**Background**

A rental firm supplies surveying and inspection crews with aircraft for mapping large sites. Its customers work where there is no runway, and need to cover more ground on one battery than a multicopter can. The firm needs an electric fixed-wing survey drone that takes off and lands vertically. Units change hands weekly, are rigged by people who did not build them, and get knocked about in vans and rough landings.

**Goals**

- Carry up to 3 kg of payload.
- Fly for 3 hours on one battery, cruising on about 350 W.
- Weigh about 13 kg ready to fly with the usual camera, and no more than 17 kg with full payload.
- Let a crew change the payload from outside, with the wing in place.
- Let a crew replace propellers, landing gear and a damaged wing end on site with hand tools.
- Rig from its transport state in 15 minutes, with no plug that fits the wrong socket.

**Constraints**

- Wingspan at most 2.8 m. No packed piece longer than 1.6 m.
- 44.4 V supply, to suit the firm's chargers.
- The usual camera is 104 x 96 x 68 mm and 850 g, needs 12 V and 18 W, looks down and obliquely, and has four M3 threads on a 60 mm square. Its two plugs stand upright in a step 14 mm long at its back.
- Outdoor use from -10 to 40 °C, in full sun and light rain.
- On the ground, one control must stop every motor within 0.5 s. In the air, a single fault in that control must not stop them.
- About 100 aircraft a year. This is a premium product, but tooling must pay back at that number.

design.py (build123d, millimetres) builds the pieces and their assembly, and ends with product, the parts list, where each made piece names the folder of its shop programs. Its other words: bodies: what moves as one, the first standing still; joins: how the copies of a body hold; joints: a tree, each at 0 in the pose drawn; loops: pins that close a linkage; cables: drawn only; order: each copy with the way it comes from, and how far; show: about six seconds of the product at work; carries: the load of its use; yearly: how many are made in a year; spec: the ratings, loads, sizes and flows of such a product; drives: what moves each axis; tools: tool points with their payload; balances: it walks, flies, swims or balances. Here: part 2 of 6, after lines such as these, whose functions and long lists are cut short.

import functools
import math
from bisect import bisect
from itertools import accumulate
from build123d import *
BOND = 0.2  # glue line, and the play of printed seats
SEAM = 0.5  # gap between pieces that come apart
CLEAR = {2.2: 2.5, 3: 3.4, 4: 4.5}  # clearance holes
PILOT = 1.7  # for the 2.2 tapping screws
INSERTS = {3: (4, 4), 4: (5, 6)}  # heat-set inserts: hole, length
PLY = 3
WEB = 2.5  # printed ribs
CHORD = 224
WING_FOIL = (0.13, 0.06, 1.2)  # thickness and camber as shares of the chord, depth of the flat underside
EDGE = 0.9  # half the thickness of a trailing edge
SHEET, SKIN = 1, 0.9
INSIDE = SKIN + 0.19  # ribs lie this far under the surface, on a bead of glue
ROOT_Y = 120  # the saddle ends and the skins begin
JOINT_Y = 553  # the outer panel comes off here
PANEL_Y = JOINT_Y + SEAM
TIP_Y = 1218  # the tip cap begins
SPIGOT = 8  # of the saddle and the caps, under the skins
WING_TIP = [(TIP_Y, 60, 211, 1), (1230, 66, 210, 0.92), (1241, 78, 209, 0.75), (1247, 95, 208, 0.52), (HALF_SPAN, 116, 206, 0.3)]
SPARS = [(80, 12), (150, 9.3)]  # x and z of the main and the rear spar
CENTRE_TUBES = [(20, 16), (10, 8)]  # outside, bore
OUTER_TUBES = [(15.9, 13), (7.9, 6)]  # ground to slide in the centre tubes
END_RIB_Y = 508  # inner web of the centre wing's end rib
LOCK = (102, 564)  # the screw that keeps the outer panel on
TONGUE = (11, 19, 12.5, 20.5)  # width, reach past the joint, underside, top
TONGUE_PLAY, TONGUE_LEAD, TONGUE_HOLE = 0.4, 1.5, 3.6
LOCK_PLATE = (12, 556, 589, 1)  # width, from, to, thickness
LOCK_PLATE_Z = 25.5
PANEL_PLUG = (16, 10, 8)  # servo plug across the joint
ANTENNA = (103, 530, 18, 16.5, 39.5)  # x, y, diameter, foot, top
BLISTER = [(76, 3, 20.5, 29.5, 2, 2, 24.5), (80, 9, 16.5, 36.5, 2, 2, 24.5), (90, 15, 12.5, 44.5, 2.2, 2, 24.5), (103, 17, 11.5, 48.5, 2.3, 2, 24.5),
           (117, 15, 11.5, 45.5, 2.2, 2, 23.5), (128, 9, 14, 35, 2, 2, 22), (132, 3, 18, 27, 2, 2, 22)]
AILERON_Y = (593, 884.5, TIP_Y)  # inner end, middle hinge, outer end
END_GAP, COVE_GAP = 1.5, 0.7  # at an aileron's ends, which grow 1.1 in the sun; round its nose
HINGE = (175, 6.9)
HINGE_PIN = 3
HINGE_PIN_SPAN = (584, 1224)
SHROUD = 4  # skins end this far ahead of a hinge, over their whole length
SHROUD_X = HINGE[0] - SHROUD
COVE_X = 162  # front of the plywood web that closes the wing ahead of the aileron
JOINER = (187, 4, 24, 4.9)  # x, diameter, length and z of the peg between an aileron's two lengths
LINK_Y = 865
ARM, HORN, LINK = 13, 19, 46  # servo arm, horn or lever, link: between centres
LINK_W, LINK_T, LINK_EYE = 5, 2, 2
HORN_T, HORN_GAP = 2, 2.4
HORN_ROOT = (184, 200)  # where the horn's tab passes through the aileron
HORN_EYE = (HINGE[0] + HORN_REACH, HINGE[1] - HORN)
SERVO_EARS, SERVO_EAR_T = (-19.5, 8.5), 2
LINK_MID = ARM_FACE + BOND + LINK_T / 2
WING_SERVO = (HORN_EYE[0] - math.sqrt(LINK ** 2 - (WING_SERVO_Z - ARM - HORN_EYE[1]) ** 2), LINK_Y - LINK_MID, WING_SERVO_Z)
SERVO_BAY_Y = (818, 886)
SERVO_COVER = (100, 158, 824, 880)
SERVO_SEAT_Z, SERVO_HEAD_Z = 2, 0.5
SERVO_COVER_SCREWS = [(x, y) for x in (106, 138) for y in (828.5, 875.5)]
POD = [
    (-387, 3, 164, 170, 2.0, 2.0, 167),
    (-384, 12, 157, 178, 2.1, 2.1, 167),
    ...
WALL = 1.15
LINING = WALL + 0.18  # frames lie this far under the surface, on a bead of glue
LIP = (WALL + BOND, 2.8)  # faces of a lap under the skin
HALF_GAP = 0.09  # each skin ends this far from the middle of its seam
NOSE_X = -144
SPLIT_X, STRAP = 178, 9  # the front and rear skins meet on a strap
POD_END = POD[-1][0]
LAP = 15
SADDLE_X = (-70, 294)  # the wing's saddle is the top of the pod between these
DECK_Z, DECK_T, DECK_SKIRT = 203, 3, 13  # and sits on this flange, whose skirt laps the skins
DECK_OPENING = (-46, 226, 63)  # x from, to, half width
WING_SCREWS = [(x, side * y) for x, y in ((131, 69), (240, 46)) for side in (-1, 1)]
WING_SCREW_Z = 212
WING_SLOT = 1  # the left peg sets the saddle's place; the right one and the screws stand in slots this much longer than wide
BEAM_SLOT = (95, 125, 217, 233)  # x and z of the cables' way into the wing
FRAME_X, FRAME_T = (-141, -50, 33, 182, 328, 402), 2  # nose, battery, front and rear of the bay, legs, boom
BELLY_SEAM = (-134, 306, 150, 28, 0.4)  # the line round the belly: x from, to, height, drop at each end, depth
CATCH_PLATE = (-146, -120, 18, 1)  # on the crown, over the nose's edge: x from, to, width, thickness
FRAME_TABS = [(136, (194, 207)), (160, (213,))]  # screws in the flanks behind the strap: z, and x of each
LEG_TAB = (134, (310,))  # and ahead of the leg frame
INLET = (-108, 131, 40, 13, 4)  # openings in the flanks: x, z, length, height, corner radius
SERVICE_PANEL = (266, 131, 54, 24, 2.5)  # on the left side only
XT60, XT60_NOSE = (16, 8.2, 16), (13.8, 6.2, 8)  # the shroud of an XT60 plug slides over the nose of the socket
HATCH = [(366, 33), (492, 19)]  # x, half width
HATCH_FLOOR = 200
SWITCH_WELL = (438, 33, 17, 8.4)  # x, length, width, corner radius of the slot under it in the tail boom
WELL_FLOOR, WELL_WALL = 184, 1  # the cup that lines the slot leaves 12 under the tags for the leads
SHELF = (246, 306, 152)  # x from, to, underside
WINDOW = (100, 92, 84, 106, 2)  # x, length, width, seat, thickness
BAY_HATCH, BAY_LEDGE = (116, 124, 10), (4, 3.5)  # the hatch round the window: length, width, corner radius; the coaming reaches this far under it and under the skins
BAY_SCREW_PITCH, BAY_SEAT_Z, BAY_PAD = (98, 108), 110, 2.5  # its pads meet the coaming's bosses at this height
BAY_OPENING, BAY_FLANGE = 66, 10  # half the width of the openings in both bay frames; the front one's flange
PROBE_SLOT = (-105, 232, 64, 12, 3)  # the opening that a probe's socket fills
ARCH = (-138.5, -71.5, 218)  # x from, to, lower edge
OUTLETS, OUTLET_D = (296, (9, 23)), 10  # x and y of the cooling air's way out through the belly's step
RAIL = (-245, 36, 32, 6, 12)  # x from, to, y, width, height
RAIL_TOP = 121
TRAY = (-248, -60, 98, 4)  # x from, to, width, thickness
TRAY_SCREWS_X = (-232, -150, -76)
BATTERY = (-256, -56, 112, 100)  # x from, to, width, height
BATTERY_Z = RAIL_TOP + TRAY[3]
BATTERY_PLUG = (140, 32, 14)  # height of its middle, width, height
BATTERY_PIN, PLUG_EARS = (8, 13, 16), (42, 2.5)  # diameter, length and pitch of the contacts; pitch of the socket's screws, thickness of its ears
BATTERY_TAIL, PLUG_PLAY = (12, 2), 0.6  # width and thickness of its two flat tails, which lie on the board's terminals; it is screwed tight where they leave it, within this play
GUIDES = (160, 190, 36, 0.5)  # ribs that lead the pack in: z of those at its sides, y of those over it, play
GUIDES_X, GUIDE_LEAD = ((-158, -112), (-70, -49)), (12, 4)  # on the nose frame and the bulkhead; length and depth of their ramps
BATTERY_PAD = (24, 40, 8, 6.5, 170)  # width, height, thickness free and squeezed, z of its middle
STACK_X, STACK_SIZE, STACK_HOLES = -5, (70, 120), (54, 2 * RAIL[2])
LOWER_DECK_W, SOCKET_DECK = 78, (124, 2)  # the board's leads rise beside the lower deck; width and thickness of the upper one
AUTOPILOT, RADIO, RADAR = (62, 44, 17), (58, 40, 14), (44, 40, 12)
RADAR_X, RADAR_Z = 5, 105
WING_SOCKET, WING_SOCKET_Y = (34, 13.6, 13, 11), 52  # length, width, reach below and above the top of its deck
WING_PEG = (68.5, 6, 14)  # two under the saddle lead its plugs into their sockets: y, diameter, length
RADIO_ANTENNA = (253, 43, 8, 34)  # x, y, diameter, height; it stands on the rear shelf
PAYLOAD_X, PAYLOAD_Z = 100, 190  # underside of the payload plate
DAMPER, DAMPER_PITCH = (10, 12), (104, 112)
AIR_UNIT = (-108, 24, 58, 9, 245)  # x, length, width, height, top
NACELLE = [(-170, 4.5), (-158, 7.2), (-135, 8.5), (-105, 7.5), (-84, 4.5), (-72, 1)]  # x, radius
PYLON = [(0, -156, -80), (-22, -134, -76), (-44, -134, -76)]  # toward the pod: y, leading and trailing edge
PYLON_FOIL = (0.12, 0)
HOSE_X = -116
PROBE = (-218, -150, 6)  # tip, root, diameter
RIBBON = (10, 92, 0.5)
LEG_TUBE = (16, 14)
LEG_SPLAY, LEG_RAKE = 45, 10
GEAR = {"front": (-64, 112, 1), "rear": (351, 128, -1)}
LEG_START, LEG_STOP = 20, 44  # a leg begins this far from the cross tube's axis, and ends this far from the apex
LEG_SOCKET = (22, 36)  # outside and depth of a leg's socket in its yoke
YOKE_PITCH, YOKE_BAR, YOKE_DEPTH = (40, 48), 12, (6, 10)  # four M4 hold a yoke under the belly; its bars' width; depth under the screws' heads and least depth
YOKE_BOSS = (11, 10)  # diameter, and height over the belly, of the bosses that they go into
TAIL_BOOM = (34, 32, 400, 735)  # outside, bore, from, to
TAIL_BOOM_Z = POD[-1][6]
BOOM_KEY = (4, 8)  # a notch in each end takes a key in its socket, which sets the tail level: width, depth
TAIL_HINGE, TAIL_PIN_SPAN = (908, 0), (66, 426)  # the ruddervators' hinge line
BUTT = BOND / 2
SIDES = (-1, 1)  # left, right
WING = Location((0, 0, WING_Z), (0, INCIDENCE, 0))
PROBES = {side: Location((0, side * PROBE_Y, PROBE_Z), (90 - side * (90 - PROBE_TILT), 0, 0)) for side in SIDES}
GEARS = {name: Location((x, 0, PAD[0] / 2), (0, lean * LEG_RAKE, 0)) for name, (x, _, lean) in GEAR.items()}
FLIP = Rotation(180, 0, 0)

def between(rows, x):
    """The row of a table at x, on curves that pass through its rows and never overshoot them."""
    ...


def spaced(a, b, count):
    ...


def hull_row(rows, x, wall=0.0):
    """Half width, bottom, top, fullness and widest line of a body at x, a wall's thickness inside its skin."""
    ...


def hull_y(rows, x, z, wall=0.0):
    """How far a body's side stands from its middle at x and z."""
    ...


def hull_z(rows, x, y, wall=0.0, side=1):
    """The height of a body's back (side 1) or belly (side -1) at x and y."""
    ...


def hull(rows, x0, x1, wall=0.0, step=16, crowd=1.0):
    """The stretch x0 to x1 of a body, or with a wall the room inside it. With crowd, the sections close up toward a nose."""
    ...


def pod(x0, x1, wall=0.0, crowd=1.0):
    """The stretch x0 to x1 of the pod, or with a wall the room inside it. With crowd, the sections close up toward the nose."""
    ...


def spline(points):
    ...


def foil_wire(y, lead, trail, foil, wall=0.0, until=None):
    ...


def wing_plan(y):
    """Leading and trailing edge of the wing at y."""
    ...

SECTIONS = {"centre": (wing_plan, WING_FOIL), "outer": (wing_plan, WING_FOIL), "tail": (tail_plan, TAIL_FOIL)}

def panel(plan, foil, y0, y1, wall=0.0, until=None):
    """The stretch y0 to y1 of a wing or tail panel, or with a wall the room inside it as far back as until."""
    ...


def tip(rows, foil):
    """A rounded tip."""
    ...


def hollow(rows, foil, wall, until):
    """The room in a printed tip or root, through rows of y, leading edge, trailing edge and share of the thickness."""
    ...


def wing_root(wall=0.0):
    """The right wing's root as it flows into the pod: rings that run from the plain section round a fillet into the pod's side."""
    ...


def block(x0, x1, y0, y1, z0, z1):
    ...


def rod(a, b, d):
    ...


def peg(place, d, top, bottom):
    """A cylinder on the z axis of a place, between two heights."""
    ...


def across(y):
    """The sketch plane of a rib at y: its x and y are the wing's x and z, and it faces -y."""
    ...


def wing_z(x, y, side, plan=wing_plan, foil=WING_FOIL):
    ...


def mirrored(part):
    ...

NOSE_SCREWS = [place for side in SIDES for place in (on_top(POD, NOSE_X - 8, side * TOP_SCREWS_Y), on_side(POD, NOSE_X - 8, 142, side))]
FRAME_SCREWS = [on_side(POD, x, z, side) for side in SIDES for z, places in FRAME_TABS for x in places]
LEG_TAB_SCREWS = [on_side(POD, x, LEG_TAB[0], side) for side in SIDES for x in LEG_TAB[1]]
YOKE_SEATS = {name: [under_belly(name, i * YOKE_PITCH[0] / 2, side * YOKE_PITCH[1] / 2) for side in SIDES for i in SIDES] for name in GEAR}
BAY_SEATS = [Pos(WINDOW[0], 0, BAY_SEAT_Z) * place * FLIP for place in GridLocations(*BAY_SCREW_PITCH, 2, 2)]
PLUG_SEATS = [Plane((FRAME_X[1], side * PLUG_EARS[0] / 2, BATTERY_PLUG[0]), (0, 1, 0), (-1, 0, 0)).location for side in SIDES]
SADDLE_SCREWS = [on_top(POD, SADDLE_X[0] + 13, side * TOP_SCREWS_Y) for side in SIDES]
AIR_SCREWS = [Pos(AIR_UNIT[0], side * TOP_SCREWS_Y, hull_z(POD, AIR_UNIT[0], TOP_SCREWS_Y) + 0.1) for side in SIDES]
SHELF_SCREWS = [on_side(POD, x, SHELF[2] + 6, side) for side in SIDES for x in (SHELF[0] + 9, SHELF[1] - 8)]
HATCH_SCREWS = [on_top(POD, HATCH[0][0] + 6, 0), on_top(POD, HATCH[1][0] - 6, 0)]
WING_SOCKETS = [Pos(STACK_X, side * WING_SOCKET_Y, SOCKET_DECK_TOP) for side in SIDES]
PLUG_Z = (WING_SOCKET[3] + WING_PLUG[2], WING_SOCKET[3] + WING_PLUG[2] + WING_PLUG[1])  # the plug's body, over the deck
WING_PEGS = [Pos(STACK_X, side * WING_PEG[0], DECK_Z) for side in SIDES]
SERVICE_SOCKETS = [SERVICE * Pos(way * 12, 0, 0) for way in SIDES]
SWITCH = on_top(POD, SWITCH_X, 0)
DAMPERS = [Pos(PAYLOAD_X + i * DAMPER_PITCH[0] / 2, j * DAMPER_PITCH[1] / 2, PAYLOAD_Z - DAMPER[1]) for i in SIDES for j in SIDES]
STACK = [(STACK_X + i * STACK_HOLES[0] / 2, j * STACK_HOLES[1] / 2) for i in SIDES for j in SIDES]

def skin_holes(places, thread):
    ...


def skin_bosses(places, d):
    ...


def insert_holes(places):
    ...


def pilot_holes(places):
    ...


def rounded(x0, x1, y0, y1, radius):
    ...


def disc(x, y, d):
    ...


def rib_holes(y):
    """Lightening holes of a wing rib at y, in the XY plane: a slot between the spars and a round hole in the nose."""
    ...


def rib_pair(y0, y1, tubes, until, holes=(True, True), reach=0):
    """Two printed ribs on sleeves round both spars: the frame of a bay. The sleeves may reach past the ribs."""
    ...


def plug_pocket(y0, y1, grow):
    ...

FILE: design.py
@functools.cache
def make_right_end_rib():
    """Ends the centre wing: carries the antenna, the servo socket and the tongue that the outer panel is locked to."""
    width, reach, low, top = TONGUE
    x, y, d, foot, _ = ANTENNA
    with BuildPart() as rib:
        add(block(LOCK[0] - width / 2, LOCK[0] + width / 2, y, JOINT_Y + reach, low, top))
        chamfer(rib.edges().group_by(Axis.Y)[-1], TONGUE_LEAD)
        add(rib_pair(END_RIB_Y, JOINT_Y, CENTRE_TUBES, CHORD - 12, (True, False)))
        add(peg(Pos(x, y), d + 3, foot + 5, foot - 4))
        add(plug_pocket(JOINT_Y - PANEL_PLUG[1], JOINT_Y, 1.5))
        add([peg(Pos(x, y), d + BOND, foot + 9, foot), peg(Pos(x, y), 6, foot, 0), peg(Pos(*LOCK), TONGUE_HOLE, top, low),
             plug_pocket(JOINT_Y - PANEL_PLUG[1], JOINT_Y, BOND / 2)], mode=Mode.SUBTRACT)
    return rib.part


def make_left_end_rib():
    return mirrored(make_right_end_rib())


def make_blister():
    """Covers a satellite antenna. Alike left and right."""
    with BuildPart() as blister:
        add(hull(BLISTER, BLISTER[0][0], BLISTER[-1][0], step=5.6))
        add(hull(BLISTER, BLISTER[1][0], BLISTER[-2][0], 1.6, step=6), mode=Mode.SUBTRACT)
        add(panel(wing_plan, WING_FOIL, -30, 30, -BOND / 2), mode=Mode.SUBTRACT)
    return blister.part


@functools.cache
def make_right_root_rib():
    """Begins the outer panel: pocket for the tongue, pad for the lock plate, servo plug, and the trailing edge with the aileron's inner bearing.

    The lock screw is tightened into the pocket's roof, and its end stands in the tongue's hole as a pin.
    """
    width, reach, low, top = TONGUE
    plate_w, plate_0, plate_1, _ = LOCK_PLATE
    end = AILERON_Y[0] - END_GAP
    with BuildPart() as rib:
        add(panel(wing_plan, WING_FOIL, PANEL_Y, end))
        add([panel(wing_plan, WING_FOIL, PANEL_Y + WEB, end - WEB, 1.2, CHORD - 16), block(-1, SHROUD_X + BOND, JOINT_Y, end + 1, -20, 30)], mode=Mode.SUBTRACT)
        add(rib_pair(PANEL_Y, end, OUTER_TUBES, SHROUD_X + 2, (False, True)))
        add(block(LOCK[0] - plate_w / 2 - 1.5, LOCK[0] + plate_w / 2 + 1.5, PANEL_Y, plate_1 + 1.5, low - 2, 30) & panel(wing_plan, WING_FOIL, PANEL_Y - 0.2, end + 1))
        add([plug_pocket(PANEL_Y, PANEL_Y + PANEL_PLUG[1], 1.5), rod((HINGE[0], HINGE_PIN_SPAN[0] - 2, HINGE[1]), (HINGE[0], end, HINGE[1]), 7)])
        add([block(LOCK[0] - width / 2 - TONGUE_PLAY, LOCK[0] + width / 2 + TONGUE_PLAY, JOINT_Y, JOINT_Y + reach + 1, low - TONGUE_PLAY, top + TONGUE_PLAY),
             block(LOCK[0] - 5, LOCK[0] + 5, JOINT_Y + reach + 3, end, low - 6, top),
             plug_pocket(JOINT_Y, PANEL_Y + PANEL_PLUG[1], BOND / 2), peg(Pos(*LOCK), INSERTS[3][0], 30, top),
             rod((HINGE[0], HINGE_PIN_SPAN[0], HINGE[1]), (HINGE[0], end, HINGE[1]), HINGE_PIN + 0.1)], mode=Mode.SUBTRACT)
        extrude(Pos(0, 0, LOCK_PLATE_Z) * rounded(LOCK[0] - plate_w / 2 - BOND, LOCK[0] + plate_w / 2 + BOND, plate_0 - BOND, plate_1 + BOND, 3), amount=5, dir=(0, 0, 1), mode=Mode.SUBTRACT)
    return rib.part


def make_left_root_rib():
    return mirrored(make_right_root_rib())


def make_lock_plate():
    """Origin on the lock screw; y runs outboard."""
    width, y0, y1, thick = LOCK_PLATE
    with BuildPart() as plate:
        with BuildSketch():
            with Locations((0, (y0 + y1) / 2 - LOCK[1])):
                RectangleRounded(width, y1 - y0, 3)
            Circle(CLEAR[3] / 2, mode=Mode.SUBTRACT)
            with Locations((0, 14)):
                SlotOverall(15, 5, rotation=90, mode=Mode.SUBTRACT)  # a fingernail lifts the plate here
        extrude(amount=thick)
    return plate.part


@functools.cache
def make_right_servo_bay():
    with BuildPart() as bay:
        add(rib_pair(*SERVO_BAY_Y, OUTER_TUBES, COVE_X - BOND / 2))
        for y, way in zip(SERVO_BAY_Y, (1, -1)):
            add(block(SERVO_COVER[0] + 2, SERVO_COVER[1] - 16, y + way, y + way * 14, SERVO_SEAT_Z, SERVO_SEAT_Z + 6))
        add([peg(Pos(x, y, SERVO_SEAT_Z), PILOT, 7, 0) for x, y in SERVO_COVER_SCREWS], mode=Mode.SUBTRACT)
        with BuildSketch(across(AILERON_Y[1])):  # the aileron's middle hinge
            with Locations((HINGE[0] - 7.5, HINGE[1])):
                SlotCenterToCenter(15, 7)
            with Locations(HINGE):
                Circle((HINGE_PIN + BOND) / 2, mode=Mode.SUBTRACT)
        extrude(amount=1.5, both=True)
    return bay.part


def make_left_servo_bay():
    return mirrored(make_right_servo_bay())


def servo_cover(kind, outline, servo, way, seat_z, head_z, screws):
    """Lies flush in the lower skin and carries a servo on two posts. way: 1 if the servo's case lies ahead of its output, -1 if behind."""
    x, y, z = servo
    with BuildPart() as cover:
        extrude(Pos(0, 0, seat_z) * rounded(*outline, 3), amount=10, dir=(0, 0, -1))
        add(panel(*SECTIONS[kind], outline[2] - 6, outline[3] + 6), mode=Mode.INTERSECT)
        for ear in SERVO_EARS:
            add(block(x + way * ear - 2.3, x + way * ear + 2.3, y - 7, y, seat_z - 0.5, z + 4))
            add(rod((x + way * ear, y - 7, z), (x + way * ear, y, z), PILOT), mode=Mode.SUBTRACT)
        add(block(x - 15, outline[1] - 3, y + LINK_MID - 7, y + LINK_MID + 3.5, seat_z - 14, seat_z + 1), mode=Mode.SUBTRACT)  # the arm and the link swing here
        add([cutter for place in screws for cutter in (peg(Pos(*place), 4.8, head_z, head_z - 10), peg(Pos(*place), CLEAR[2.2], seat_z + 1, head_z))], mode=Mode.SUBTRACT)
    return cover.part


@functools.cache
def make_right_servo_cover():
    return servo_cover("outer", SERVO_COVER, WING_SERVO, 1, SERVO_SEAT_Z, SERVO_HEAD_Z, SERVO_COVER_SCREWS)


def make_left_servo_cover():
    return mirrored(make_right_servo_cover())


@functools.cache
def make_right_wing_tip():
    with BuildPart() as cap:
        add(tip(WING_TIP, WING_FOIL))
        add(panel(wing_plan, WING_FOIL, TIP_Y - SPIGOT, TIP_Y, INSIDE, COVE_X + PLY))
        add([hollow([(TIP_Y + 1, *WING_TIP[0][1:]), *WING_TIP[1:3]], WING_FOIL, 1.1, WING_TIP[2][2] - 40).cut(block(HINGE[0] - 33, HINGE[0] + 5, TIP_Y, HINGE_PIN_SPAN[1] + 1, -20, 20)),
             hollow([(y, *WING_TIP[0][1:]) for y in (TIP_Y - SPIGOT - 1, TIP_Y + 2)], WING_FOIL, 2.5, SPARS[1][0] - 10)], mode=Mode.SUBTRACT)
        x, z = SPARS[1]
        add([rod((x, TIP_Y - SPIGOT, z), (x, TIP_Y, z), round(OUTER_TUBES[1][0]) + BOND),
             rod((HINGE[0], TIP_Y, HINGE[1]), (HINGE[0], HINGE_PIN_SPAN[1], HINGE[1]), HINGE_PIN + 0.1)], mode=Mode.SUBTRACT)
    return cap.part


def make_left_wing_tip():
    return mirrored(make_right_wing_tip())


HINGES = {"outer": HINGE, "tail": TAIL_HINGE}


def nose_radius(kind, y):
    """The largest nose of a control surface that clears the edges of both skins."""
    x = HINGES[kind][0] - SHROUD
    return min(math.dist(HINGES[kind], (x, wing_z(x, y, side, *SECTIONS[kind]) - side * SKIN)) for side in SIDES) - COVE_GAP


def control_surface(kind, y0, y1, wall=0.0):
    """A round nose about the hinge and two flat faces to the trailing edge, or with a wall the room inside them."""
    (x, z), wires = HINGES[kind], []
    for y in spaced(y0, y1, 5):
        r, trail = nose_radius(kind, y), SECTIONS[kind][0](y)[1]
        back = 0.25 * bool(wall)  # the room ends this share of the way from the trailing edge
        nose = [Vector(x, y, z + side * (r - wall)) for side in SIDES]
        edge = [Vector(trail, y, side * (EDGE - wall)) * (1 - back) + p * back for side, p in zip(SIDES, nose)]
        wires.append(Wire([Edge.make_three_point_arc(nose[0], (x - r + wall, y, z), nose[1]), *Wire.make_polygon([nose[1], edge[1], edge[0], nose[0]], close=False).edges()]))
    return Solid.make_loft(wires)


def horn_slots(root, link_y):
    return [block(root[0] - BUTT, root[1] + BUTT, y - HORN_T / 2 - BUTT, y + HORN_T / 2 + BUTT, -12, 20) for y in fork(link_y)]


def fork(link_y):
    """y of the two horns that a link runs between."""
    return [link_y + side * (HORN_GAP + HORN_T) / 2 for side in SIDES]


def aileron_length(y0, y1, rooms):
    with BuildPart() as aileron:
        add(control_surface("outer", y0, y1))
        add([control_surface("outer", *room, 0.85) for room in rooms], mode=Mode.SUBTRACT)
        add([rod((HINGE[0], y0, HINGE[1]), (HINGE[0], y1, HINGE[1]), HINGE_PIN + BOND),
             rod((JOINER[0], y0, JOINER[3]), (JOINER[0], y1, JOINER[3]), JOINER[1] + BOND),  # lets the powder out, and takes the peg
             block(HINGE[0] - 10, HINGE[0] + 5, AILERON_Y[1] - 2, AILERON_Y[1] + 2, -10, 20)], mode=Mode.SUBTRACT)
    return aileron.part


@functools.cache
def make_right_inner_aileron():
    with BuildPart() as aileron:
        add(aileron_length(AILERON_Y[0], AILERON_Y[1], [(AILERON_Y[0] + 3, 724), (726, LINK_Y - 6)]))
        add(horn_slots(HORN_ROOT, LINK_Y), mode=Mode.SUBTRACT)
    return aileron.part


@functools.cache
def make_right_outer_aileron():
    return aileron_length(AILERON_Y[1], AILERON_Y[2] - END_GAP, [(AILERON_Y[1] + JOINER[2] / 2, 1050), (1052, AILERON_Y[2] - 4)])


def make_left_inner_aileron():
    return mirrored(make_right_inner_aileron())


def make_left_outer_aileron():
    return mirrored(make_right_outer_aileron())


def horn(kind, root, eye, link_y):
    """Two make a fork. The tab passes through the control surface and shows on top. Flat: x and y are the panel's x and z."""
    (x0, x1), (hinge_x, hinge_z), trail = root, HINGES[kind], SECTIONS[kind][0](link_y)[1]

    def corner(x, side):
        nose = hinge_z + side * nose_radius(kind, link_y)
        return x, round(nose + (side * EDGE - nose) * (x - hinge_x) / (trail - hinge_x) + side * 0.8, 1)

    with BuildPart() as plate:
        with BuildSketch():
            with BuildLine():
                Polyline((eye[0] - 3, eye[1] + 1), corner(x0, -1), corner(x0, 1), corner(x1, 1), corner(x1, -1), (eye[0] + 2, eye[1] - 2.4), close=True)
            make_face()
            with Locations(eye):
                Circle(3.4)
                Circle(LINK_EYE / 2, mode=Mode.SUBTRACT)
        extrude(amount=HORN_T)
    return plate.part


def make_horn():
    return horn("outer", HORN_ROOT, HORN_EYE, LINK_Y)


def make_link():
    with BuildPart() as link:
        with BuildSketch():
            with Locations((LINK / 2, 0)):
                SlotCenterToCenter(LINK, LINK_W)
            with Locations((0, 0), (LINK, 0)):
                Circle(LINK_EYE / 2, mode=Mode.SUBTRACT)
        extrude(amount=LINK_T)
    return link.part


# ================================================================ pod: formed nose, front and rear skins, each in two halves, round printed frames
def deck_opening(z0, z1):
    x0, x1, half = DECK_OPENING
    return Solid.extrude(Pos(0, 0, z0) * rounded(x0, x1, -half, half, 5), (0, 0, z1 - z0))


def lining(x0, x1, depth=LIP[1]):
    """A band that lies against the inside of the skin."""
    return pod(x0, x1, LINING).cut(pod(x0 - 1, x1 + 1, depth))


def frame(k, *openings, wall=LINING):
    """The web of the k-th frame; its openings are drawn in y and z."""
    x = FRAME_X[k]
    return pod(x, x + FRAME_T, wall).cut(*(Solid.extrude(Plane.YZ.offset(x - 1) * face, (FRAME_T + 2, 0, 0)) for face in openings))


def flank_window(x, z, length, height, radius, grow=0.0):
    """An opening in a flank, drawn in x and z."""
    return rounded(x - length / 2 - grow, x + length / 2 + grow, z - height / 2 - grow, z + height / 2 + grow, radius + grow)


def through_flank(face):
    return Solid.extrude(across(30) * face, (0, 60, 0))


def hatch_outline(grow):
    (x0, w0), (x1, w1) = HATCH
    plain = Face(Wire.make_polygon([(x0 - grow, -w0 - grow), (x1 + grow, -w1 - grow), (x1 + grow, w1 + grow), (x0 - grow, w0 + grow)]))
    plain = plain.fillet_2d(24 + grow, plain.vertices().sort_by(Axis.X)[:2])
    return plain.fillet_2d(12 + grow, plain.vertices().sort_by(Axis.X)[-2:])


def hatch_prism(grow):
    return Solid.extrude(Pos(0, 0, HATCH_FLOOR - 4) * hatch_outline(grow), (0, 0, 60))


def camera_opening(grow=0.0):
    x, length, width, _, _ = WINDOW
    return rounded(x - length / 2 + 5 - grow, x + length / 2 - 5 + grow, -width / 2 + 5 - grow, width / 2 - 5 + grow, 8 + grow)


def bay_outline(grow=0.0):
    """The opening in the belly that the camera passes, seen from below."""
    length, width, radius = BAY_HATCH
    return rounded(WINDOW[0] - length / 2 - grow, WINDOW[0] + length / 2 + grow, -width / 2 - grow, width / 2 + grow, radius + grow if grow > -2 else 3)


def bay_prism(grow, top=BAY_SEAT_Z + 10):
    return Solid.extrude(Pos(0, 0, 95) * bay_outline(grow), (0, 0, top - 95))


def belly_line(x0, x1):
    """The bottom of the fine line on the right skin from x0 to x1: it rises from the belly, then runs level over the skin's end."""
    *ends, level, drop, depth = BELLY_SEAM
    start, end = (ends[0], x1 + 2) if x0 < ends[0] else (ends[1], x0 - 2)
    runs = [(start, z) for z in spaced(level - drop, level, 5)], [(x, level) for x in spaced(start, end, 15)]
    return [[Vector(x, hull_y(POD, x, z) - depth, z) for x, z in run] for run in runs]


def leg_place(name, side):
    """Origin where a leg's axis meets its cross tube's, z up the leg."""
    return GEARS[name] * Location((0, side * GEAR[name][1], 0), (side * LEG_SPLAY, 0, 0))


def leg_length(name):
    return round(GEAR[name][1] / math.sin(math.radians(LEG_SPLAY)) - LEG_START - LEG_STOP)


def yoke_span(name):
    """The stretch of the belly that a yoke covers."""
    places = [seat.position.X for seat in YOKE_SEATS[name]]
    return round(min(places)) - 14, round(max(places)) + 14


def yoke_bosses(name):
    """Before they are trimmed to the belly."""
    return [peg(seat, YOKE_BOSS[0], 4, -YOKE_BOSS[1]) for seat in YOKE_SEATS[name]]


def yoke_holes(name):
    """The inserts go in from above, so that the screws draw them onto a shoulder."""
    (d, length), top = INSERTS[4], -YOKE_BOSS[1]
    return [cutter for seat in YOKE_SEATS[name] for cutter in (peg(seat, d, top + length, top - 12), peg(seat, CLEAR[4], 5, top + length))]


def yoke(name):
    """Both legs of a pair are bonded into it, and it is screwed under the belly: a broken pair is changed as a whole. In the pair's frame."""
    end, (d, deep), back = LEG_START + leg_length(name), LEG_SOCKET, GEARS[name].inverse()
    legs, seats = [back * leg_place(name, side) for side in SIDES], [back * seat for seat in YOKE_SEATS[name]]
    low = round(min(seat.position.Z for seat in seats)) - YOKE_DEPTH[1]
    with BuildPart() as body:
        with BuildSketch(Plane.XY.offset(low)):
            with GridLocations(0, YOKE_PITCH[1], 1, 2):
                SlotCenterToCenter(YOKE_PITCH[0], YOKE_BAR)
            Rectangle(LEG_TUBE[0], YOKE_PITCH[1])
        extrude(amount=2.5 * YOKE_DEPTH[1])
        add([peg(leg, d, end + 6, end - deep) for leg in legs])
        add(back * pod(*yoke_span(name), -0.02), mode=Mode.SUBTRACT)
        add([peg(leg, LEG_TUBE[0] + BOND, end, end - deep) for leg in legs], mode=Mode.SUBTRACT)
        add([cutter for seat in seats for cutter in (peg(seat, 7.8, 30, YOKE_DEPTH[0]), peg(seat, CLEAR[4], YOKE_DEPTH[0], -5))], mode=Mode.SUBTRACT)
    return body.part


def make_front_leg_yoke():
    return yoke("front")


def make_rear_leg_yoke():
    return yoke("rear")


def battery_guides(x0, x1, crown_end):
    """Ribs from x0 to x1 at both sides of the pack, and to crown_end over it, before they are trimmed to the skin. Each begins with a ramp."""
    (*levels, y, play), (run, rise) = GUIDES, GUIDE_LEAD
    ramp = lambda face, end: Face(Wire.make_polygon([(x0, face + rise), (x0 + run, face), (end, face), (end, face + 40), (x0, face + 40)]))
    right = [Solid.extrude(Pos(0, 0, z) * ramp(BATTERY[2] / 2 + play, x1), (0, 0, WEB)) for z in levels]
    right.append(Solid.extrude(across(y) * ramp(BATTERY_Z + BATTERY[3] + play, crown_end), (0, WEB, 0)))
    return [*right, *(rib.mirror(Plane.XZ) for rib in right)]


def rail_sleeves(x, length=9):
    _, _, y, width, _ = RAIL
    return [block(x, x + length, side * y - width / 2 - 2, side * y + width / 2 + 2, 105, RAIL_TOP - 1) for side in SIDES]


def rail_ways():
    x0, x1, y, width, height = RAIL
    return [block(x0, x1, side * y - (width + BOND) / 2, side * y + (width + BOND) / 2, RAIL_TOP - height - BOND / 2, RAIL_TOP + BOND / 2) for side in SIDES]


def pylon(y0, y1, wall):
    _, lead, trail = PYLON[-1]
    return Solid.make_loft([foil_wire(y, lead, trail - wall, PYLON_FOIL, wall) for y in (y0, y1)])


RIGHT_HALF = block(POD[0][0] - 1, POD_END + 1, HALF_GAP, 90, 90, 270)
NOSE_CROWD = 1.7
FRONT_SKIN_X, REAR_SKIN_X = (NOSE_X, SPLIT_X - HALF_GAP), (SPLIT_X + HALF_GAP, POD_END)
OUTLET_PLACES = [Pos(OUTLETS[0], y, hull_z(POD, OUTLETS[0], y, side=-1)) * FLIP for y in OUTLETS[1]]
REAR_FLANK_SCREWS = [place for place in FRAME_SCREWS + SHELF_SCREWS + LEG_TAB_SCREWS if place.position.Y > 0]


@functools.cache
def make_right_nose_skin():
    tip_x = POD[0][0]
    with BuildPart() as skin:
        add(pod(tip_x, NOSE_X - SEAM, 0, NOSE_CROWD))
        add(pod(tip_x + WALL, NOSE_X + 1, WALL, NOSE_CROWD), mode=Mode.SUBTRACT)
        add(RIGHT_HALF, mode=Mode.INTERSECT)
        add(skin_holes(NOSE_SCREWS[2:], 3), mode=Mode.SUBTRACT)
    return skin.part


def make_left_nose_skin():
    return mirrored(make_right_nose_skin())


def make_nose_strip():
    """A tee that backs the seam between the nose's halves; its post carries the pad that presses the battery home."""
    x0, x1 = POD[0][0] + 6, NOSE_X - LAP - 2
    with BuildPart() as strip:
        add(pod(x0, x1, LINING, NOSE_CROWD))
        add(block(x0 - 1, x1 + 1, -6, 6, 90, 270), mode=Mode.INTERSECT)
        add(pod(x0 + 5, x1 + 1, LINING + 1.2, NOSE_CROWD), mode=Mode.SUBTRACT)
        with BuildSketch(Plane.XZ):
            for start, end, wall, mode in ((x0 + 3, x1, LINING + 0.7, Mode.ADD), (x0 + 12, x1 + 1, LINING + 4.2, Mode.SUBTRACT)):
                low, top = (spline([(x, hull_row(POD, x, wall)[k]) for x in (start + (end - start) * t ** NOSE_CROWD for t in spaced(0, 1, 40))]) for k in (1, 2))
                add(Face(Wire([low, Edge.make_line(low @ 1, top @ 1), top, Edge.make_line(top @ 0, low @ 0)])), mode=mode)
        extrude(amount=2, both=True)
        width, height, _, squeezed, z = BATTERY_PAD
        face_x = BATTERY[0] - squeezed
        add(block(face_x - 9, face_x - 1, -3, 3, *hull_row(POD, face_x - 9, LINING + 0.5)[1:3]))
        add(block(face_x - WEB, face_x, -width / 2, width / 2, z - height / 2, z + height / 2))
    return strip.part


def make_battery_pad():
    with BuildPart() as pad:
        with BuildSketch():
            RectangleRounded(*BATTERY_PAD[:2], 2)
        extrude(amount=BATTERY_PAD[2])
    return pad.part


def make_nose_catch_plate():
    """The nose's upper edge slides in under it."""
    x0, x1, width, thick = CATCH_PLATE
    with BuildPart() as plate:
        with BuildSketch():
            RectangleRounded(x1 - x0, width, 3)
        extrude(amount=thick)
    return plate.part


def pod_skin(x0, x1):
    """The right half from x0 to x1, with the opening for the saddle and the line round the belly."""
    with BuildPart() as skin:
        add(pod(x0, x1))
        add(pod(x0 - 1, x1 + 1, WALL), mode=Mode.SUBTRACT)
        add(RIGHT_HALF, mode=Mode.INTERSECT)
        add(block(*SADDLE_X, -90, 90, DECK_Z, 300), mode=Mode.SUBTRACT)
        for points, way in zip(belly_line(x0, x1), (Vector(1, 0, 0), Vector(0, 0, 1))):  # a 90 degree vee
            add(Solid.make_loft([Wire.make_polygon([p, p + (Vector(0, 1, 0) - way) * 1.4, p + (Vector(0, 1, 0) + way) * 1.4]) for p in points], True), mode=Mode.SUBTRACT)
    return skin.part


@functools.cache
def make_right_front_skin():
    with BuildPart() as skin:
        add(pod_skin(*FRONT_SKIN_X))
        add([through_flank(flank_window(*sizes)) for sizes in (INLET, PROBE_SLOT)], mode=Mode.SUBTRACT)
        add([bay_prism(0), *skin_holes(YOKE_SEATS["front"][2:], 4), *skin_holes(AIR_SCREWS[1:], 3)], mode=Mode.SUBTRACT)
    return skin.part


def make_left_front_skin():
    return mirrored(make_right_front_skin())


@functools.cache
def make_right_rear_skin():
    with BuildPart() as skin:
        add(pod_skin(*REAR_SKIN_X))
        add(hatch_prism(0), mode=Mode.SUBTRACT)
        add([*skin_holes(YOKE_SEATS["rear"][2:], 4), *(peg(place, OUTLET_D, 6, -6) for place in OUTLET_PLACES), *skin_holes(REAR_FLANK_SCREWS, 2.2)], mode=Mode.SUBTRACT)
    return skin.part


def make_left_rear_skin():
    with BuildPart() as skin:
        add(make_right_rear_skin())
        add(through_flank(flank_window(*SERVICE_PANEL)), mode=Mode.SUBTRACT)
        mirror(about=Plane.XZ, mode=Mode.REPLACE)
    return skin.part


def make_nose_frame():
    """The battery slides in through it, and the nose is screwed to its lip."""
    with BuildPart() as ring:
        add(lining(NOSE_X - LAP, NOSE_X + 12))
        add(frame(0, rounded(-BATTERY[2] / 2 - 6, BATTERY[2] / 2 + 6, RAIL_TOP - BOND, 232, 9), wall=LINING + 0.5))
        add([rib & pod(NOSE_X - LAP, GUIDES_X[0][1] + 1, LINING + 0.8) for rib in battery_guides(*GUIDES_X[0], FRAME_X[0] + FRAME_T / 2)])
        add(rail_sleeves(FRAME_X[0] - 1) + skin_bosses(NOSE_SCREWS, 8))
        add([*rail_ways(), *insert_holes(NOSE_SCREWS), block(ARCH[0] - BOND, 0, -90, 90, ARCH[2] - 1, 300)], mode=Mode.SUBTRACT)
    return ring.part


def make_probe_arch():
    """Ties the halves together ahead of the wing; holds both probes' pylons and the air data unit."""
    x0, x1, z0 = ARCH
    with BuildPart() as arch:
        add((pod(x0, x1, 0.1) & through_flank(flank_window(*PROBE_SLOT, -BOND))).cut(pod(x0 - 1, x1 + 1, LIP[1] + 0.6)))
        add((PROBES[1] * pylon(PYLON[-1][0], -24, -1.6)) & pod(x0, x1, LINING + 0.3))
        add(PROBES[1] * pylon(PYLON[-1][0] - 1, -15, -BOND / 2), mode=Mode.SUBTRACT)
        mirror(about=Plane.XZ)
        add(lining(x0 + 0.3, SADDLE_X[0] - 7).cut(block(x0 - 2, x1, -90, 90, 0, z0), *(PROBES[side] * pylon(PYLON[-1][0] - 1, -15, -0.8) for side in SIDES)))
        add([rod(place.position - Vector(0, 0, 2), (*tuple(place.position)[:2], AIR_UNIT[4]), 9) for place in AIR_SCREWS])
        add([peg(place, CLEAR[3], 0, -8) for place in AIR_SCREWS], mode=Mode.SUBTRACT)
    return arch.part

def make_battery_bulkhead():
    """Holds the battery's socket, leads the front legs' loads into both rails, and rises into the saddle under a lip that takes its two front screws."""
    x, half = FRAME_X[1], DECK_OPENING[2] - 1
    (plug_z, plug_w, plug_h), (x0, x1) = BATTERY_PLUG, yoke_span("front")
    socket = lambda half, high, x0, x1: block(x0, x1, -half, half, plug_z - high, plug_z + high)
    with BuildPart() as bulkhead:
        add(frame(1, *(rounded(y - 16, y + 16, 153, 192, 10) for y in (-39, 39)), rounded(-30, 30, 214, 240, 9)))
        add([block(x - 1, x + 3, side * half, side * 90, DECK_Z - DECK_T - BOND / 2, 300) for side in SIDES], mode=Mode.SUBTRACT)
        add(lining(SADDLE_X[0] - 6, x) & block(x - 30, x + 1, -50, 50, DECK_Z, 300))
        add([rib & pod(GUIDES_X[1][0] - 2, x + 2, LINING + 0.8) for rib in battery_guides(*GUIDES_X[1], GUIDES_X[1][1])])
        add([socket(PLUG_EARS[0] / 2 + 5, plug_h / 2 + 2.5, x + 1, x + 6), *skin_bosses(SADDLE_SCREWS, 8), *rail_sleeves(x0 + 8, x1 - x0 - 16)])
        add([boss & pod(x0, x1, LINING) for boss in yoke_bosses("front")])
        add([socket(plug_w / 2 + BOND, plug_h / 2 + PLUG_PLAY, x - 1, x + 7), *yoke_holes("front"), *rail_ways(), *insert_holes(SADDLE_SCREWS + PLUG_SEATS)], mode=Mode.SUBTRACT)
    return bulkhead.part


UNDER_DECK = block(*SADDLE_X, -90, 90, DECK_Z - DECK_T - BOND / 2, 300)


def make_front_bay_frame():
    """Between the avionics and the payload; the rails end in it. A flange on each flank stiffens its narrow sides and widens their bond."""
    x = FRAME_X[2]
    with BuildPart() as bay:
        add(lining(x - BAY_FLANGE, x + FRAME_T))
        add(frame(2, rounded(-BAY_OPENING, BAY_OPENING, RAIL_TOP + 6, 230, 16), wall=LINING + 0.5))
        add([block(x - BAY_FLANGE - 1, x, -45, 45, 90, RAIL_TOP), block(x - BAY_FLANGE - 1, x, -90, 90, DECK_Z - DECK_SKIRT - SEAM, 300)], mode=Mode.SUBTRACT)
        add(rail_sleeves(RAIL[1] - 7))
        add([UNDER_DECK, *rail_ways()], mode=Mode.SUBTRACT)
    return bay.part


def flank_tab(z, x0, x1):
    return block(x0, x1, -90, 90, z - 5, z + 5)


def make_rear_bay_frame():
    """Its rim is the strap under the seam between the front and rear skins; tabs reach aft from it to the screws."""
    end = max(places[-1] for _, places in FRAME_TABS) + 6
    with BuildPart() as bay:
        add(lining(SPLIT_X - STRAP, end))
        add(block(SPLIT_X + STRAP, end + 1, -89, 89, 90, 300).cut(*(flank_tab(z, SPLIT_X, places[-1] + 5) for z, places in FRAME_TABS)), mode=Mode.SUBTRACT)
        add(frame(3, rounded(-BAY_OPENING, BAY_OPENING, 113, 230, 28), wall=LINING + 0.5))
        add(skin_bosses(FRAME_SCREWS, 6))
        add([UNDER_DECK, *pilot_holes(FRAME_SCREWS)], mode=Mode.SUBTRACT)
    return bay.part


def make_wing_deck():
    """The saddle is screwed down on it; between the frames its skirt hands the wing's lift to the skins."""
    x0, x1, under = SADDLE_X[0] - 1, SADDLE_X[1] + 1, DECK_Z - DECK_T
    frames = [(x0, FRAME_X[1] + FRAME_T), (FRAME_X[2], FRAME_X[2] + FRAME_T), (SPLIT_X - STRAP, SPLIT_X + STRAP), (SHELF[0], x1)]
    with BuildPart() as deck:
        add(block(x0, x1, -90, 90, DECK_Z - DECK_SKIRT, under).cut(pod(x0 - 1, x1 + 1, LIP[1]), *(block(a - SEAM, b + SEAM, -91, 91, 0, DECK_Z) for a, b in frames)))
        add(block(x0, x1, -90, 90, under, DECK_Z))
        add([peg(Pos(*place, DECK_Z), 11, 0, -12) for place in WING_SCREWS])
        add([deck_opening(0, 300), block(SADDLE_X[0] - 1, 0, -DECK_OPENING[2], DECK_OPENING[2], 0, 300)], mode=Mode.SUBTRACT)
        add(pod(*SADDLE_X, LINING), mode=Mode.INTERSECT)
        add([peg(Pos(*place, DECK_Z), INSERTS[4][0], 0, -10) for place in WING_SCREWS], mode=Mode.SUBTRACT)
        add(peg(WING_PEGS[0], WING_PEG[1] + 2 * BOND, 1, -DECK_T - 1), mode=Mode.SUBTRACT)
        with BuildSketch(Plane(WING_PEGS[1])):
            SlotCenterToCenter(WING_SLOT, WING_PEG[1] + 2 * BOND, rotation=90)
        extrude(amount=-DECK_T - 1, mode=Mode.SUBTRACT)
    return deck.part


@functools.cache
def make_right_damper_ledge():
    """Runs along the flank from frame to frame, with a bracket for each of the payload's dampers."""
    x0, x1, top = FRAME_X[2] + FRAME_T + BOND / 2, SPLIT_X - STRAP - BOND / 2, PAYLOAD_Z - DAMPER[1]
    with BuildPart() as ledge:
        add(lining(x0, x1, LINING + 1.6) & block(x0 - 1, x1 + 1, 0, 90, top - 10, top + 6))
        for place in DAMPERS[1::2]:
            x, y, z = place.position
            wall_y = hull_y(POD, x, z - 5, LINING + 0.8)
            with BuildSketch(Plane.YZ.offset(x)):
                with BuildLine():
                    Polyline((y - 5, z), (y - 5, z - 7), (wall_y, z - 9.5), (wall_y, z + 4), (wall_y - 4, z), close=True)
                make_face()
            extrude(amount=5, both=True)
        add([peg(place, INSERTS[3][0], 0, -6) for place in DAMPERS[1::2]], mode=Mode.SUBTRACT)
    return ledge.part


def make_left_damper_ledge():
    return mirrored(make_right_damper_ledge())


def make_radar_seat():
    x0, x1 = RADAR_X - RADAR[0] / 2, RADAR_X + RADAR[0] / 2
    with BuildPart() as seat:
        add(pod(x0, x1, LINING))
        add(block(x0 - 1, x1 + 1, -17, 17, 90, RADAR_Z), mode=Mode.INTERSECT)
        extrude(Pos(RADAR_X, 0, 95) * rounded(-15, 15, -13, 13, 4), amount=15, dir=(0, 0, 1), mode=Mode.SUBTRACT)  # the radar looks through the skin
    return seat.part


BAY_X = (WINDOW[0] - BAY_HATCH[0] / 2 - 5, WINDOW[0] + BAY_HATCH[0] / 2 + 5)


def make_window_frame():
    """The hatch in the belly: four screws take it off, with its window, to reach or change the payload."""
    x, length, width, seat, _ = WINDOW
    pane = lambda grow, z0, z1: block(x - length / 2 - grow, x + length / 2 + grow, -width / 2 - grow, width / 2 + grow, z0, z1)
    pads = [block(x + i * (length / 2 - 2), x + i * (BAY_HATCH[0] / 2 - BAY_LEDGE[0] - 1), j * (width / 2 + 1), j * (BAY_HATCH[1] / 2 - BAY_LEDGE[0] - 0.8), 90, BAY_SEAT_Z) for i in SIDES for j in SIDES]
    with BuildPart() as hatch:
        add(pod(*BAY_X))
        add(bay_prism(-SEAM), mode=Mode.INTERSECT)
        add(pod(BAY_X[0] - 1, BAY_X[1] + 1, WALL).cut(pane(2, 90, seat + 2), *pads), mode=Mode.SUBTRACT)
        add(pane(BOND, seat, seat + 3), mode=Mode.SUBTRACT)
        extrude(Pos(0, 0, 95) * camera_opening(), amount=15, dir=(0, 0, 1), mode=Mode.SUBTRACT)
        add([cutter for place in BAY_SEATS for cutter in (peg(place, 6.2, 15, BAY_PAD), peg(place, CLEAR[3], BAY_PAD, -1))], mode=Mode.SUBTRACT)
    return hatch.part


def make_belly_coaming():
    """Bonded round the opening in the belly: a ledge for the hatch, a rim that stiffens the edge, and a boss in each corner."""
    under, over = BAY_LEDGE
    top = BAY_SEAT_Z + 6.5
    with BuildPart() as coaming:
        add(pod(*BAY_X, LINING))
        add(bay_prism(over), mode=Mode.INTERSECT)
        add(pod(BAY_X[0] - 1, BAY_X[1] + 1, LIP[1]).cut(bay_prism(1.6 - under, top)), mode=Mode.SUBTRACT)
        add(bay_prism(-under), mode=Mode.SUBTRACT)
        with BuildSketch(Plane.XY.offset(BAY_SEAT_Z)):
            with Locations(*(tuple(seat.position)[:2] for seat in BAY_SEATS)):
                RectangleRounded(11, 9.4, 3)
        extrude(amount=top - BAY_SEAT_Z)
        add(insert_holes(BAY_SEATS), mode=Mode.SUBTRACT)
    return coaming.part


def make_saddle_lip():
    """Ties the halves together behind the saddle, whose rear edge lies on it."""
    x = SADDLE_X[1]
    with BuildPart() as lip:
        add(lining(x - 7, x + 9))
        add(block(x - 8, x + 10, -90, 90, 0, DECK_Z + DECK_T + 1), mode=Mode.SUBTRACT)
    return lip.part


def make_leg_frame():
    """Takes the rear legs' screws; two keels run from its bosses to the boom frame, so that a landing with drift bends neither web nor belly."""
    x, x0, x1 = FRAME_X[4], yoke_span("rear")[0], FRAME_X[5] - BUTT
    keel = Face(Wire.make_polygon([(x0 + 7, 100), (x1, 100), (x1, 158), (x, 150), (x0 + 7, 126)]))
    inner = YOKE_PITCH[1] / 2 + YOKE_BOSS[0] / 2 - 1.5
    with BuildPart() as ring:
        add([Solid.extrude(across(side * inner) * keel, (0, side * WEB, 0)) for side in SIDES] + yoke_bosses("rear"))
        add(Solid.extrude(Plane.YZ.offset(x) * rounded(-90, 90, 100, 260, 1).cut(rounded(-43, 43, 152, 222, 20)).face(), (FRAME_T, 0, 0)))
        add(flank_tab(LEG_TAB[0], LEG_TAB[1][0] - 5, x + 1).cut(pod(x0 - 1, x + 2, LIP[1] + 0.5)))
        add(pod(x0, x1 + 2, LINING), mode=Mode.INTERSECT)
        add(skin_bosses(LEG_TAB_SCREWS, 6))
        add(yoke_holes("rear") + pilot_holes(LEG_TAB_SCREWS), mode=Mode.SUBTRACT)
    return ring.part


def boom_bore(x0, x1, grow):
    return rod((x0, 0, TAIL_BOOM_Z), (x1, 0, TAIL_BOOM_Z), TAIL_BOOM[0] + grow)


def boom_key(end, way):
    """Stands in the notch at an end of the tail boom; way points into the boom."""
    width, deep = BOOM_KEY
    return block(end - way, end + way * (deep - 1), BUTT - width / 2, width / 2 - BUTT, TAIL_BOOM_Z + TAIL_BOOM[1] / 2 - 1, TAIL_BOOM_Z + TAIL_BOOM[0] / 2 + 0.8)


def make_boom_frame():
    """The tail boom ends in its socket; the compass lies on its ledge."""
    x, boom_x = FRAME_X[5], TAIL_BOOM[2]
    with BuildPart() as ring:
        add(frame(5, disc(0, 215, 12)))
        add(hatch_prism(4).cut(pod(x - 1, x + FRAME_T + 1, LIP[1] + BOND / 2)), mode=Mode.SUBTRACT)
        add([boom_bore(boom_x - 2, boom_x + 18, 4), block(x - 26, x + 1, -12, 12, 205, 207)])
        add([boom_bore(boom_x, POD_END, BOND), boom_bore(boom_x - 3, boom_x, -4)], mode=Mode.SUBTRACT)
        add(boom_key(boom_x, 1))
    return ring.part


def make_boom_sleeve():
    """Fills the pod's end round the tail boom."""
    with BuildPart() as sleeve:
        add(pod(POD_END - 28, POD_END - 3, LINING))
        add(boom_bore(POD_END - 29, POD_END, BOND), mode=Mode.SUBTRACT)
    return sleeve.part


def well_outline(grow=0.0):
    """The opening in the tail boom under the stop button, seen from above."""
    x, length, width, radius = SWITCH_WELL
    return rounded(x - length / 2 - grow, x + length / 2 + grow, -width / 2 - grow, width / 2 + grow, radius + grow)


def make_switch_well():
    """A cup, bonded into the tail boom by its collar: it keeps the stop button's tags and leads off the carbon and off the boom's cables."""
    top = TAIL_BOOM_Z + TAIL_BOOM[0] / 2 + 1.5
    with BuildPart() as well:
        extrude(Pos(0, 0, top) * well_outline(2.5), amount=7, dir=(0, 0, -1))
        add(boom_bore(TAIL_BOOM[2], POD_END, BOND), mode=Mode.SUBTRACT)
        extrude(Pos(0, 0, top) * well_outline(-BOND / 2), amount=top - WELL_FLOOR + WELL_WALL, dir=(0, 0, -1))
        extrude(Pos(0, 0, top) * well_outline(-BOND / 2 - WELL_WALL), amount=top - WELL_FLOOR, dir=(0, 0, -1), mode=Mode.SUBTRACT)
        with Locations((SWITCH_WELL[0], 0, WELL_FLOOR)):
            Hole(1)  # drain
    return well.part


def make_hatch_ledge():
    with BuildPart() as ledge:
        add(lining(HATCH[0][0] - 5, HATCH[1][0] + 5))
        add(hatch_prism(3), mode=Mode.INTERSECT)
        add(hatch_prism(-4), mode=Mode.SUBTRACT)
        add(skin_bosses(HATCH_SCREWS, 8))
        add(pilot_holes(HATCH_SCREWS), mode=Mode.SUBTRACT)
    return ledge.part


def make_hatch():
    around = (HATCH[0][0] - 4, HATCH[1][0] + 4)
    with BuildPart() as hatch:
        add(pod(*around))
        add(pod(around[0] - 1, around[1] + 1, WALL), mode=Mode.SUBTRACT)
        add(hatch_prism(-SEAM), mode=Mode.INTERSECT)
        add(peg(SWITCH, 21, -1, -3))
        add([peg(SWITCH, 18.4, 3, -1), peg(SWITCH, 12 + BOND, 0, -5), *skin_holes(HATCH_SCREWS, 2.2), *(peg(place, 5, 2, 0) for place in HATCH_SCREWS)], mode=Mode.SUBTRACT)
    return hatch.part


def plug_holder():
    """A sleeve for the right wing plug, on three gussets that stand on the saddle's flange."""
    (length, width, _, _), (x, y, z) = WING_SOCKET, WING_SOCKETS[1].position
    low, top = z + PLUG_Z[0] + 1, z + PLUG_Z[1]
    around = lambda grow, z0, z1: block(x - length / 2 - grow, x + length / 2 + grow, y - width / 2 - grow, y + width / 2 + grow, z0, z1)
    wall, edge = y + width / 2 + 1, DECK_OPENING[2] + SEAM
    with BuildPart() as holder:
        with BuildSketch(*(Plane.YZ.offset(x + k * length / 2) for k in (-0.9, 0, 0.9))):
            Polygon((wall, low), (edge, DECK_Z + 1), (edge + 9, DECK_Z + 1), (wall, top), align=None)
        extrude(amount=1, both=True)
        add(around(1.7, low, top + 1.5))
        add([around(BUTT, low - 1, top), around(-1, top, top + 2)], mode=Mode.SUBTRACT)
    return holder.part


def make_saddle():
    """The middle of the wing and the top of the pod in one: both spars pass through it."""
    x0, x1 = SADDLE_X[0] + BOND, SADDLE_X[1] - SEAM
    root, room = wing_root(), wing_root(1.6)
    with BuildPart() as saddle:
        add(pod(x0, x1))
        add([root, root.mirror(Plane.XZ)])
        add(pod(x0 - 1, x1 + 1, WALL), mode=Mode.SUBTRACT)
        add([room, room.mirror(Plane.XZ)], mode=Mode.SUBTRACT)
        add(block(x0 - 1, x1 + 1, -ROOT_Y, ROOT_Y, 90, DECK_Z), mode=Mode.SUBTRACT)
        add((pod(x0, x1, WALL / 2) & block(FRAME_X[1] + FRAME_T + 1, x1 - 8, -90, 90, DECK_Z, DECK_Z + DECK_T)).cut(deck_opening(0, 300)))
        with BuildSketch(Plane.XZ):  # a rib under the crown
            top, low = (spline([(x, between(POD, x)[2] - deep) for x in spaced(FRAME_X[1] + 5, x1 - 8, 12)]) for deep in (0.3, 6))
            add(Face(Wire([low, Edge.make_line(low @ 1, top @ 1), top, Edge.make_line(top @ 0, low @ 0)])))
        extrude(amount=1, both=True)
        for side in SIDES:
            y0, y1 = sorted((side * ROOT_Y, side * (ROOT_Y + SPIGOT)))
            add(WING * panel(wing_plan, WING_FOIL, y0, y1, INSIDE, CHORD - 12))
            for face in rib_holes(ROOT_Y):
                extrude(WING * (across(side * (ROOT_Y + 3)) * face), amount=SPIGOT, both=True, mode=Mode.SUBTRACT)
        for (x, z), (d, _) in zip(SPARS, CENTRE_TUBES):
            add(WING * rod((x, -ROOT_Y - 1, z), (x, ROOT_Y + 1, z), d + 2.6))
        # a beam each side leads the spars' lift to the wing screws
        beams = hull(POD, SPARS[0][0] - 14, SPARS[1][0] + 10, WALL / 2)
        for _, y in WING_SCREWS[:2]:
            add((beams & block(0, 200, y - math.copysign(5, y), y - math.copysign(2.5, y), DECK_Z, 300)).cut(Solid.extrude(across(90) * rounded(*BEAM_SLOT, 7), (0, -180, 0))))
        for x, y in WING_SCREWS:  # wells for the wing screws
            well = peg(Pos(x, y), 11, 270, DECK_Z)
            add(well & (hull(POD, x - 8, x + 8, WALL / 2) if x > CHORD else wing_root(0.8) if y > 0 else wing_root(0.8).mirror(Plane.XZ)))
            add(peg(Pos(x, y), 11, WING_SCREW_Z + 5, DECK_Z))
        for width, low, top in ((7.8, WING_SCREW_Z, 270), (CLEAR[4], DECK_Z, WING_SCREW_Z)):
            with BuildSketch(Plane.XY.offset(low)):
                with Locations(*WING_SCREWS):
                    SlotCenterToCenter(WING_SLOT, width)
            extrude(amount=top - low, mode=Mode.SUBTRACT)
        for (x, z), (d, _) in zip(SPARS, CENTRE_TUBES):
            add(WING * rod((x, -150, z), (x, 150, z), d + BOND), mode=Mode.SUBTRACT)
        add(skin_holes(SADDLE_SCREWS, 3), mode=Mode.SUBTRACT)
        add([plug_holder(), plug_holder().mirror(Plane.XZ)])
        _, d, length = WING_PEG
        for place in WING_PEGS:
            add([peg(place, d, 1, 4 - length), place * Pos(0, 0, -length) * Solid.make_cone(1, d / 2, 4)])
    return saddle.part


def make_rear_shelf():
    """Carries the cruise controller in the cooling air, the control receiver, and the radio's antenna in a socket."""
    x0, x1, z = SHELF
    with BuildPart() as shelf:
        with Locations(((x0 + x1) / 2, 0, z + 1)):
            Box(x1 - x0, 160, 2)
        for place in SHELF_SCREWS:
            x, y, _ = place.position
            add(block(x - 4, x + 4, y * 0.85, y * 1.1, z, z + 11))
        add(peg(Pos(*RADIO_ANTENNA[:2], z), RADIO_ANTENNA[2] + 3, 7, 0))
        add(pod(x0 - 1, x1 + 1, LINING), mode=Mode.INTERSECT)
        add([*pilot_holes(SHELF_SCREWS), peg(Pos(*RADIO_ANTENNA[:2], z), RADIO_ANTENNA[2] + BOND, 7, 2)], mode=Mode.SUBTRACT)
        with Locations(*(((x0 + x1) / 2, side * 49, z + 1) for side in SIDES)):
            Cylinder(7, 2, mode=Mode.SUBTRACT)
    return shelf.part


def flank_insert(sizes, deep):
    """Fills an opening in the right flank; its flange is bonded to the inside of the skin."""
    x0, x1 = sizes[0] - sizes[2] / 2 - 5, sizes[0] + sizes[2] / 2 + 5
    face, flange = (pod(x0, x1, wall) & through_flank(flank_window(*sizes, grow)) for wall, grow in ((0.3, -BOND), (LINING, 3)))
    return face.fuse(flange).cut(pod(x0 - 1, x1 + 1, deep))


@functools.cache
def make_right_inlet_grille():
    x, z, _, height, _ = INLET
    with BuildPart() as grille:
        add(flank_insert(INLET, LIP[1]))
        with BuildSketch(across(90)):
            with Locations((x, z)):
                with GridLocations(4.2, 0, 8, 1):
                    SlotOverall(height - 3.5, 2.6, rotation=90)
        extrude(amount=60, mode=Mode.SUBTRACT)
    return grille.part


def make_left_inlet_grille():
    return mirrored(make_right_inlet_grille())


def make_service_panel():
    """The socket stands in a well, so that a plug's shroud has room round its nose."""
    with BuildPart() as bezel:
        add(flank_insert(SERVICE_PANEL, 3.6).mirror(Plane.XZ))
        add(SERVICE_SOCKETS[1] * block(-XT60[0] / 2 - 2, XT60[0] / 2 + 2, -XT60[1] / 2 - 2, XT60[1] / 2 + 2, 2 - XT60[2], -2))
        with BuildSketch(*(Plane(place) for place in SERVICE_SOCKETS)):
            Rectangle(XT60[0] + BOND, XT60[1] + BOND)
        extrude(amount=XT60[2], both=True, mode=Mode.SUBTRACT)
        with BuildSketch(Plane(SERVICE_SOCKETS[1])):
            Rectangle(XT60[0] + 1, XT60[1] + 1)
        extrude(amount=XT60_NOSE[2] + BOND, both=True, mode=Mode.SUBTRACT)
    return bezel.part


def make_probe_pylon():
    """Nacelle and pylon in one, alike left and right; two air hoses run through both."""
    with BuildPart() as body:
        with BuildSketch():
            with BuildLine():
                outline = Spline(*NACELLE)
                Polyline(outline @ 1, (NACELLE[-1][0], 0), (NACELLE[0][0], 0), outline @ 0)
            make_face()
        revolve(axis=Axis.X)
        add(Solid.make_loft([foil_wire(y, lead, trail, PYLON_FOIL) for y, lead, trail in [(PYLON[0][0] - 1, *PYLON[0][1:]), *PYLON[1:]]], True))
        add(rod((NACELLE[0][0], 0, 0), (PROBE[1], 0, 0), PROBE[2] + BOND), mode=Mode.SUBTRACT)
        with BuildLine() as way:
            FilletPolyline((PROBE[1], 0), (HOSE_X, 0), (HOSE_X, PYLON[-1][0] - 1), radius=13)
        with BuildSketch(Plane.YZ.offset(PROBE[1])):
            SlotOverall(9, 4.4)
        sweep(path=way.line, mode=Mode.SUBTRACT)
    return body.part


def make_ribbon():
    """The flag on a probe's cover; it hangs along -y from its eye."""
    width, length, thick = RIBBON
    with BuildPart() as ribbon:
        with BuildSketch():
            with Locations((0, -length / 2)):
                Rectangle(width, length)
            Circle(width / 2 + 1)
            Circle(2.1, mode=Mode.SUBTRACT)
        extrude(amount=thick)
    return ribbon.part


def make_foot():
    """Joins a leg to the cross tube, which slides through it. Origin where their axes meet; +y is outboard."""
    d = LEG_TUBE[0]
    leg = Rotation(LEG_SPLAY, 0, 0)
    with BuildPart() as foot:
        add(rod((0, -26, 0), (0, 2, 0), d + 7))
        chamfer(foot.edges().filter_by(GeomType.CIRCLE), 1)
        add(peg(leg, d + 5, LEG_START + 16, 9))
        add([rod((0, -27, 0), (0, 3, 0), d + BOND), peg(leg, d + BOND, LEG_START + 17, LEG_START)], mode=Mode.SUBTRACT)
    return foot.part


def make_rail():
    """Two carry the battery tray and the avionics. x as in the aircraft; the top face is z = 0."""
    x0, x1, _, width, height = RAIL
    with BuildPart() as rail:
        with Locations(((x0 + x1) / 2, 0, -height / 2)):
            Box(x1 - x0, width, height)
        with Locations(*((x, 0) for x in RAIL_HOLES_X)):
            Hole(1.5)  # M3
    return rail.part


RAIL_HOLES_X = [*TRAY_SCREWS_X, STACK[0][0], STACK[-1][0]]
TRAY_SCREWS = [(x, side * RAIL[2]) for x in TRAY_SCREWS_X for side in SIDES]
TRAY_WINDOWS = [(-214, -162), (-138, -86)]
TRAY_SINK = (6.5, 2.4)  # counterbore for ISO 7380 M3


def make_battery_tray():
    x0, x1, width, thick = TRAY
    with BuildPart() as tray:
        with BuildSketch():
            add(rounded(x0, x1, -width / 2, width / 2, 8))
            add([rounded(a, b, -21, 21, 8) for a, b in TRAY_WINDOWS], mode=Mode.SUBTRACT)
        extrude(amount=thick)
        with Locations(*((*place, thick) for place in TRAY_SCREWS)):
            CounterBoreHole(CLEAR[3] / 2, TRAY_SINK[0] / 2, TRAY_SINK[1])
    return tray.part


def make_deck():
    with BuildPart() as deck:
        with BuildSketch():
            RectangleRounded(STACK_SIZE[0], LOWER_DECK_W, 4)
            with GridLocations(*STACK_HOLES, 2, 2):
                Circle(CLEAR[3] / 2, mode=Mode.SUBTRACT)
        extrude(amount=PLY)
    return deck.part
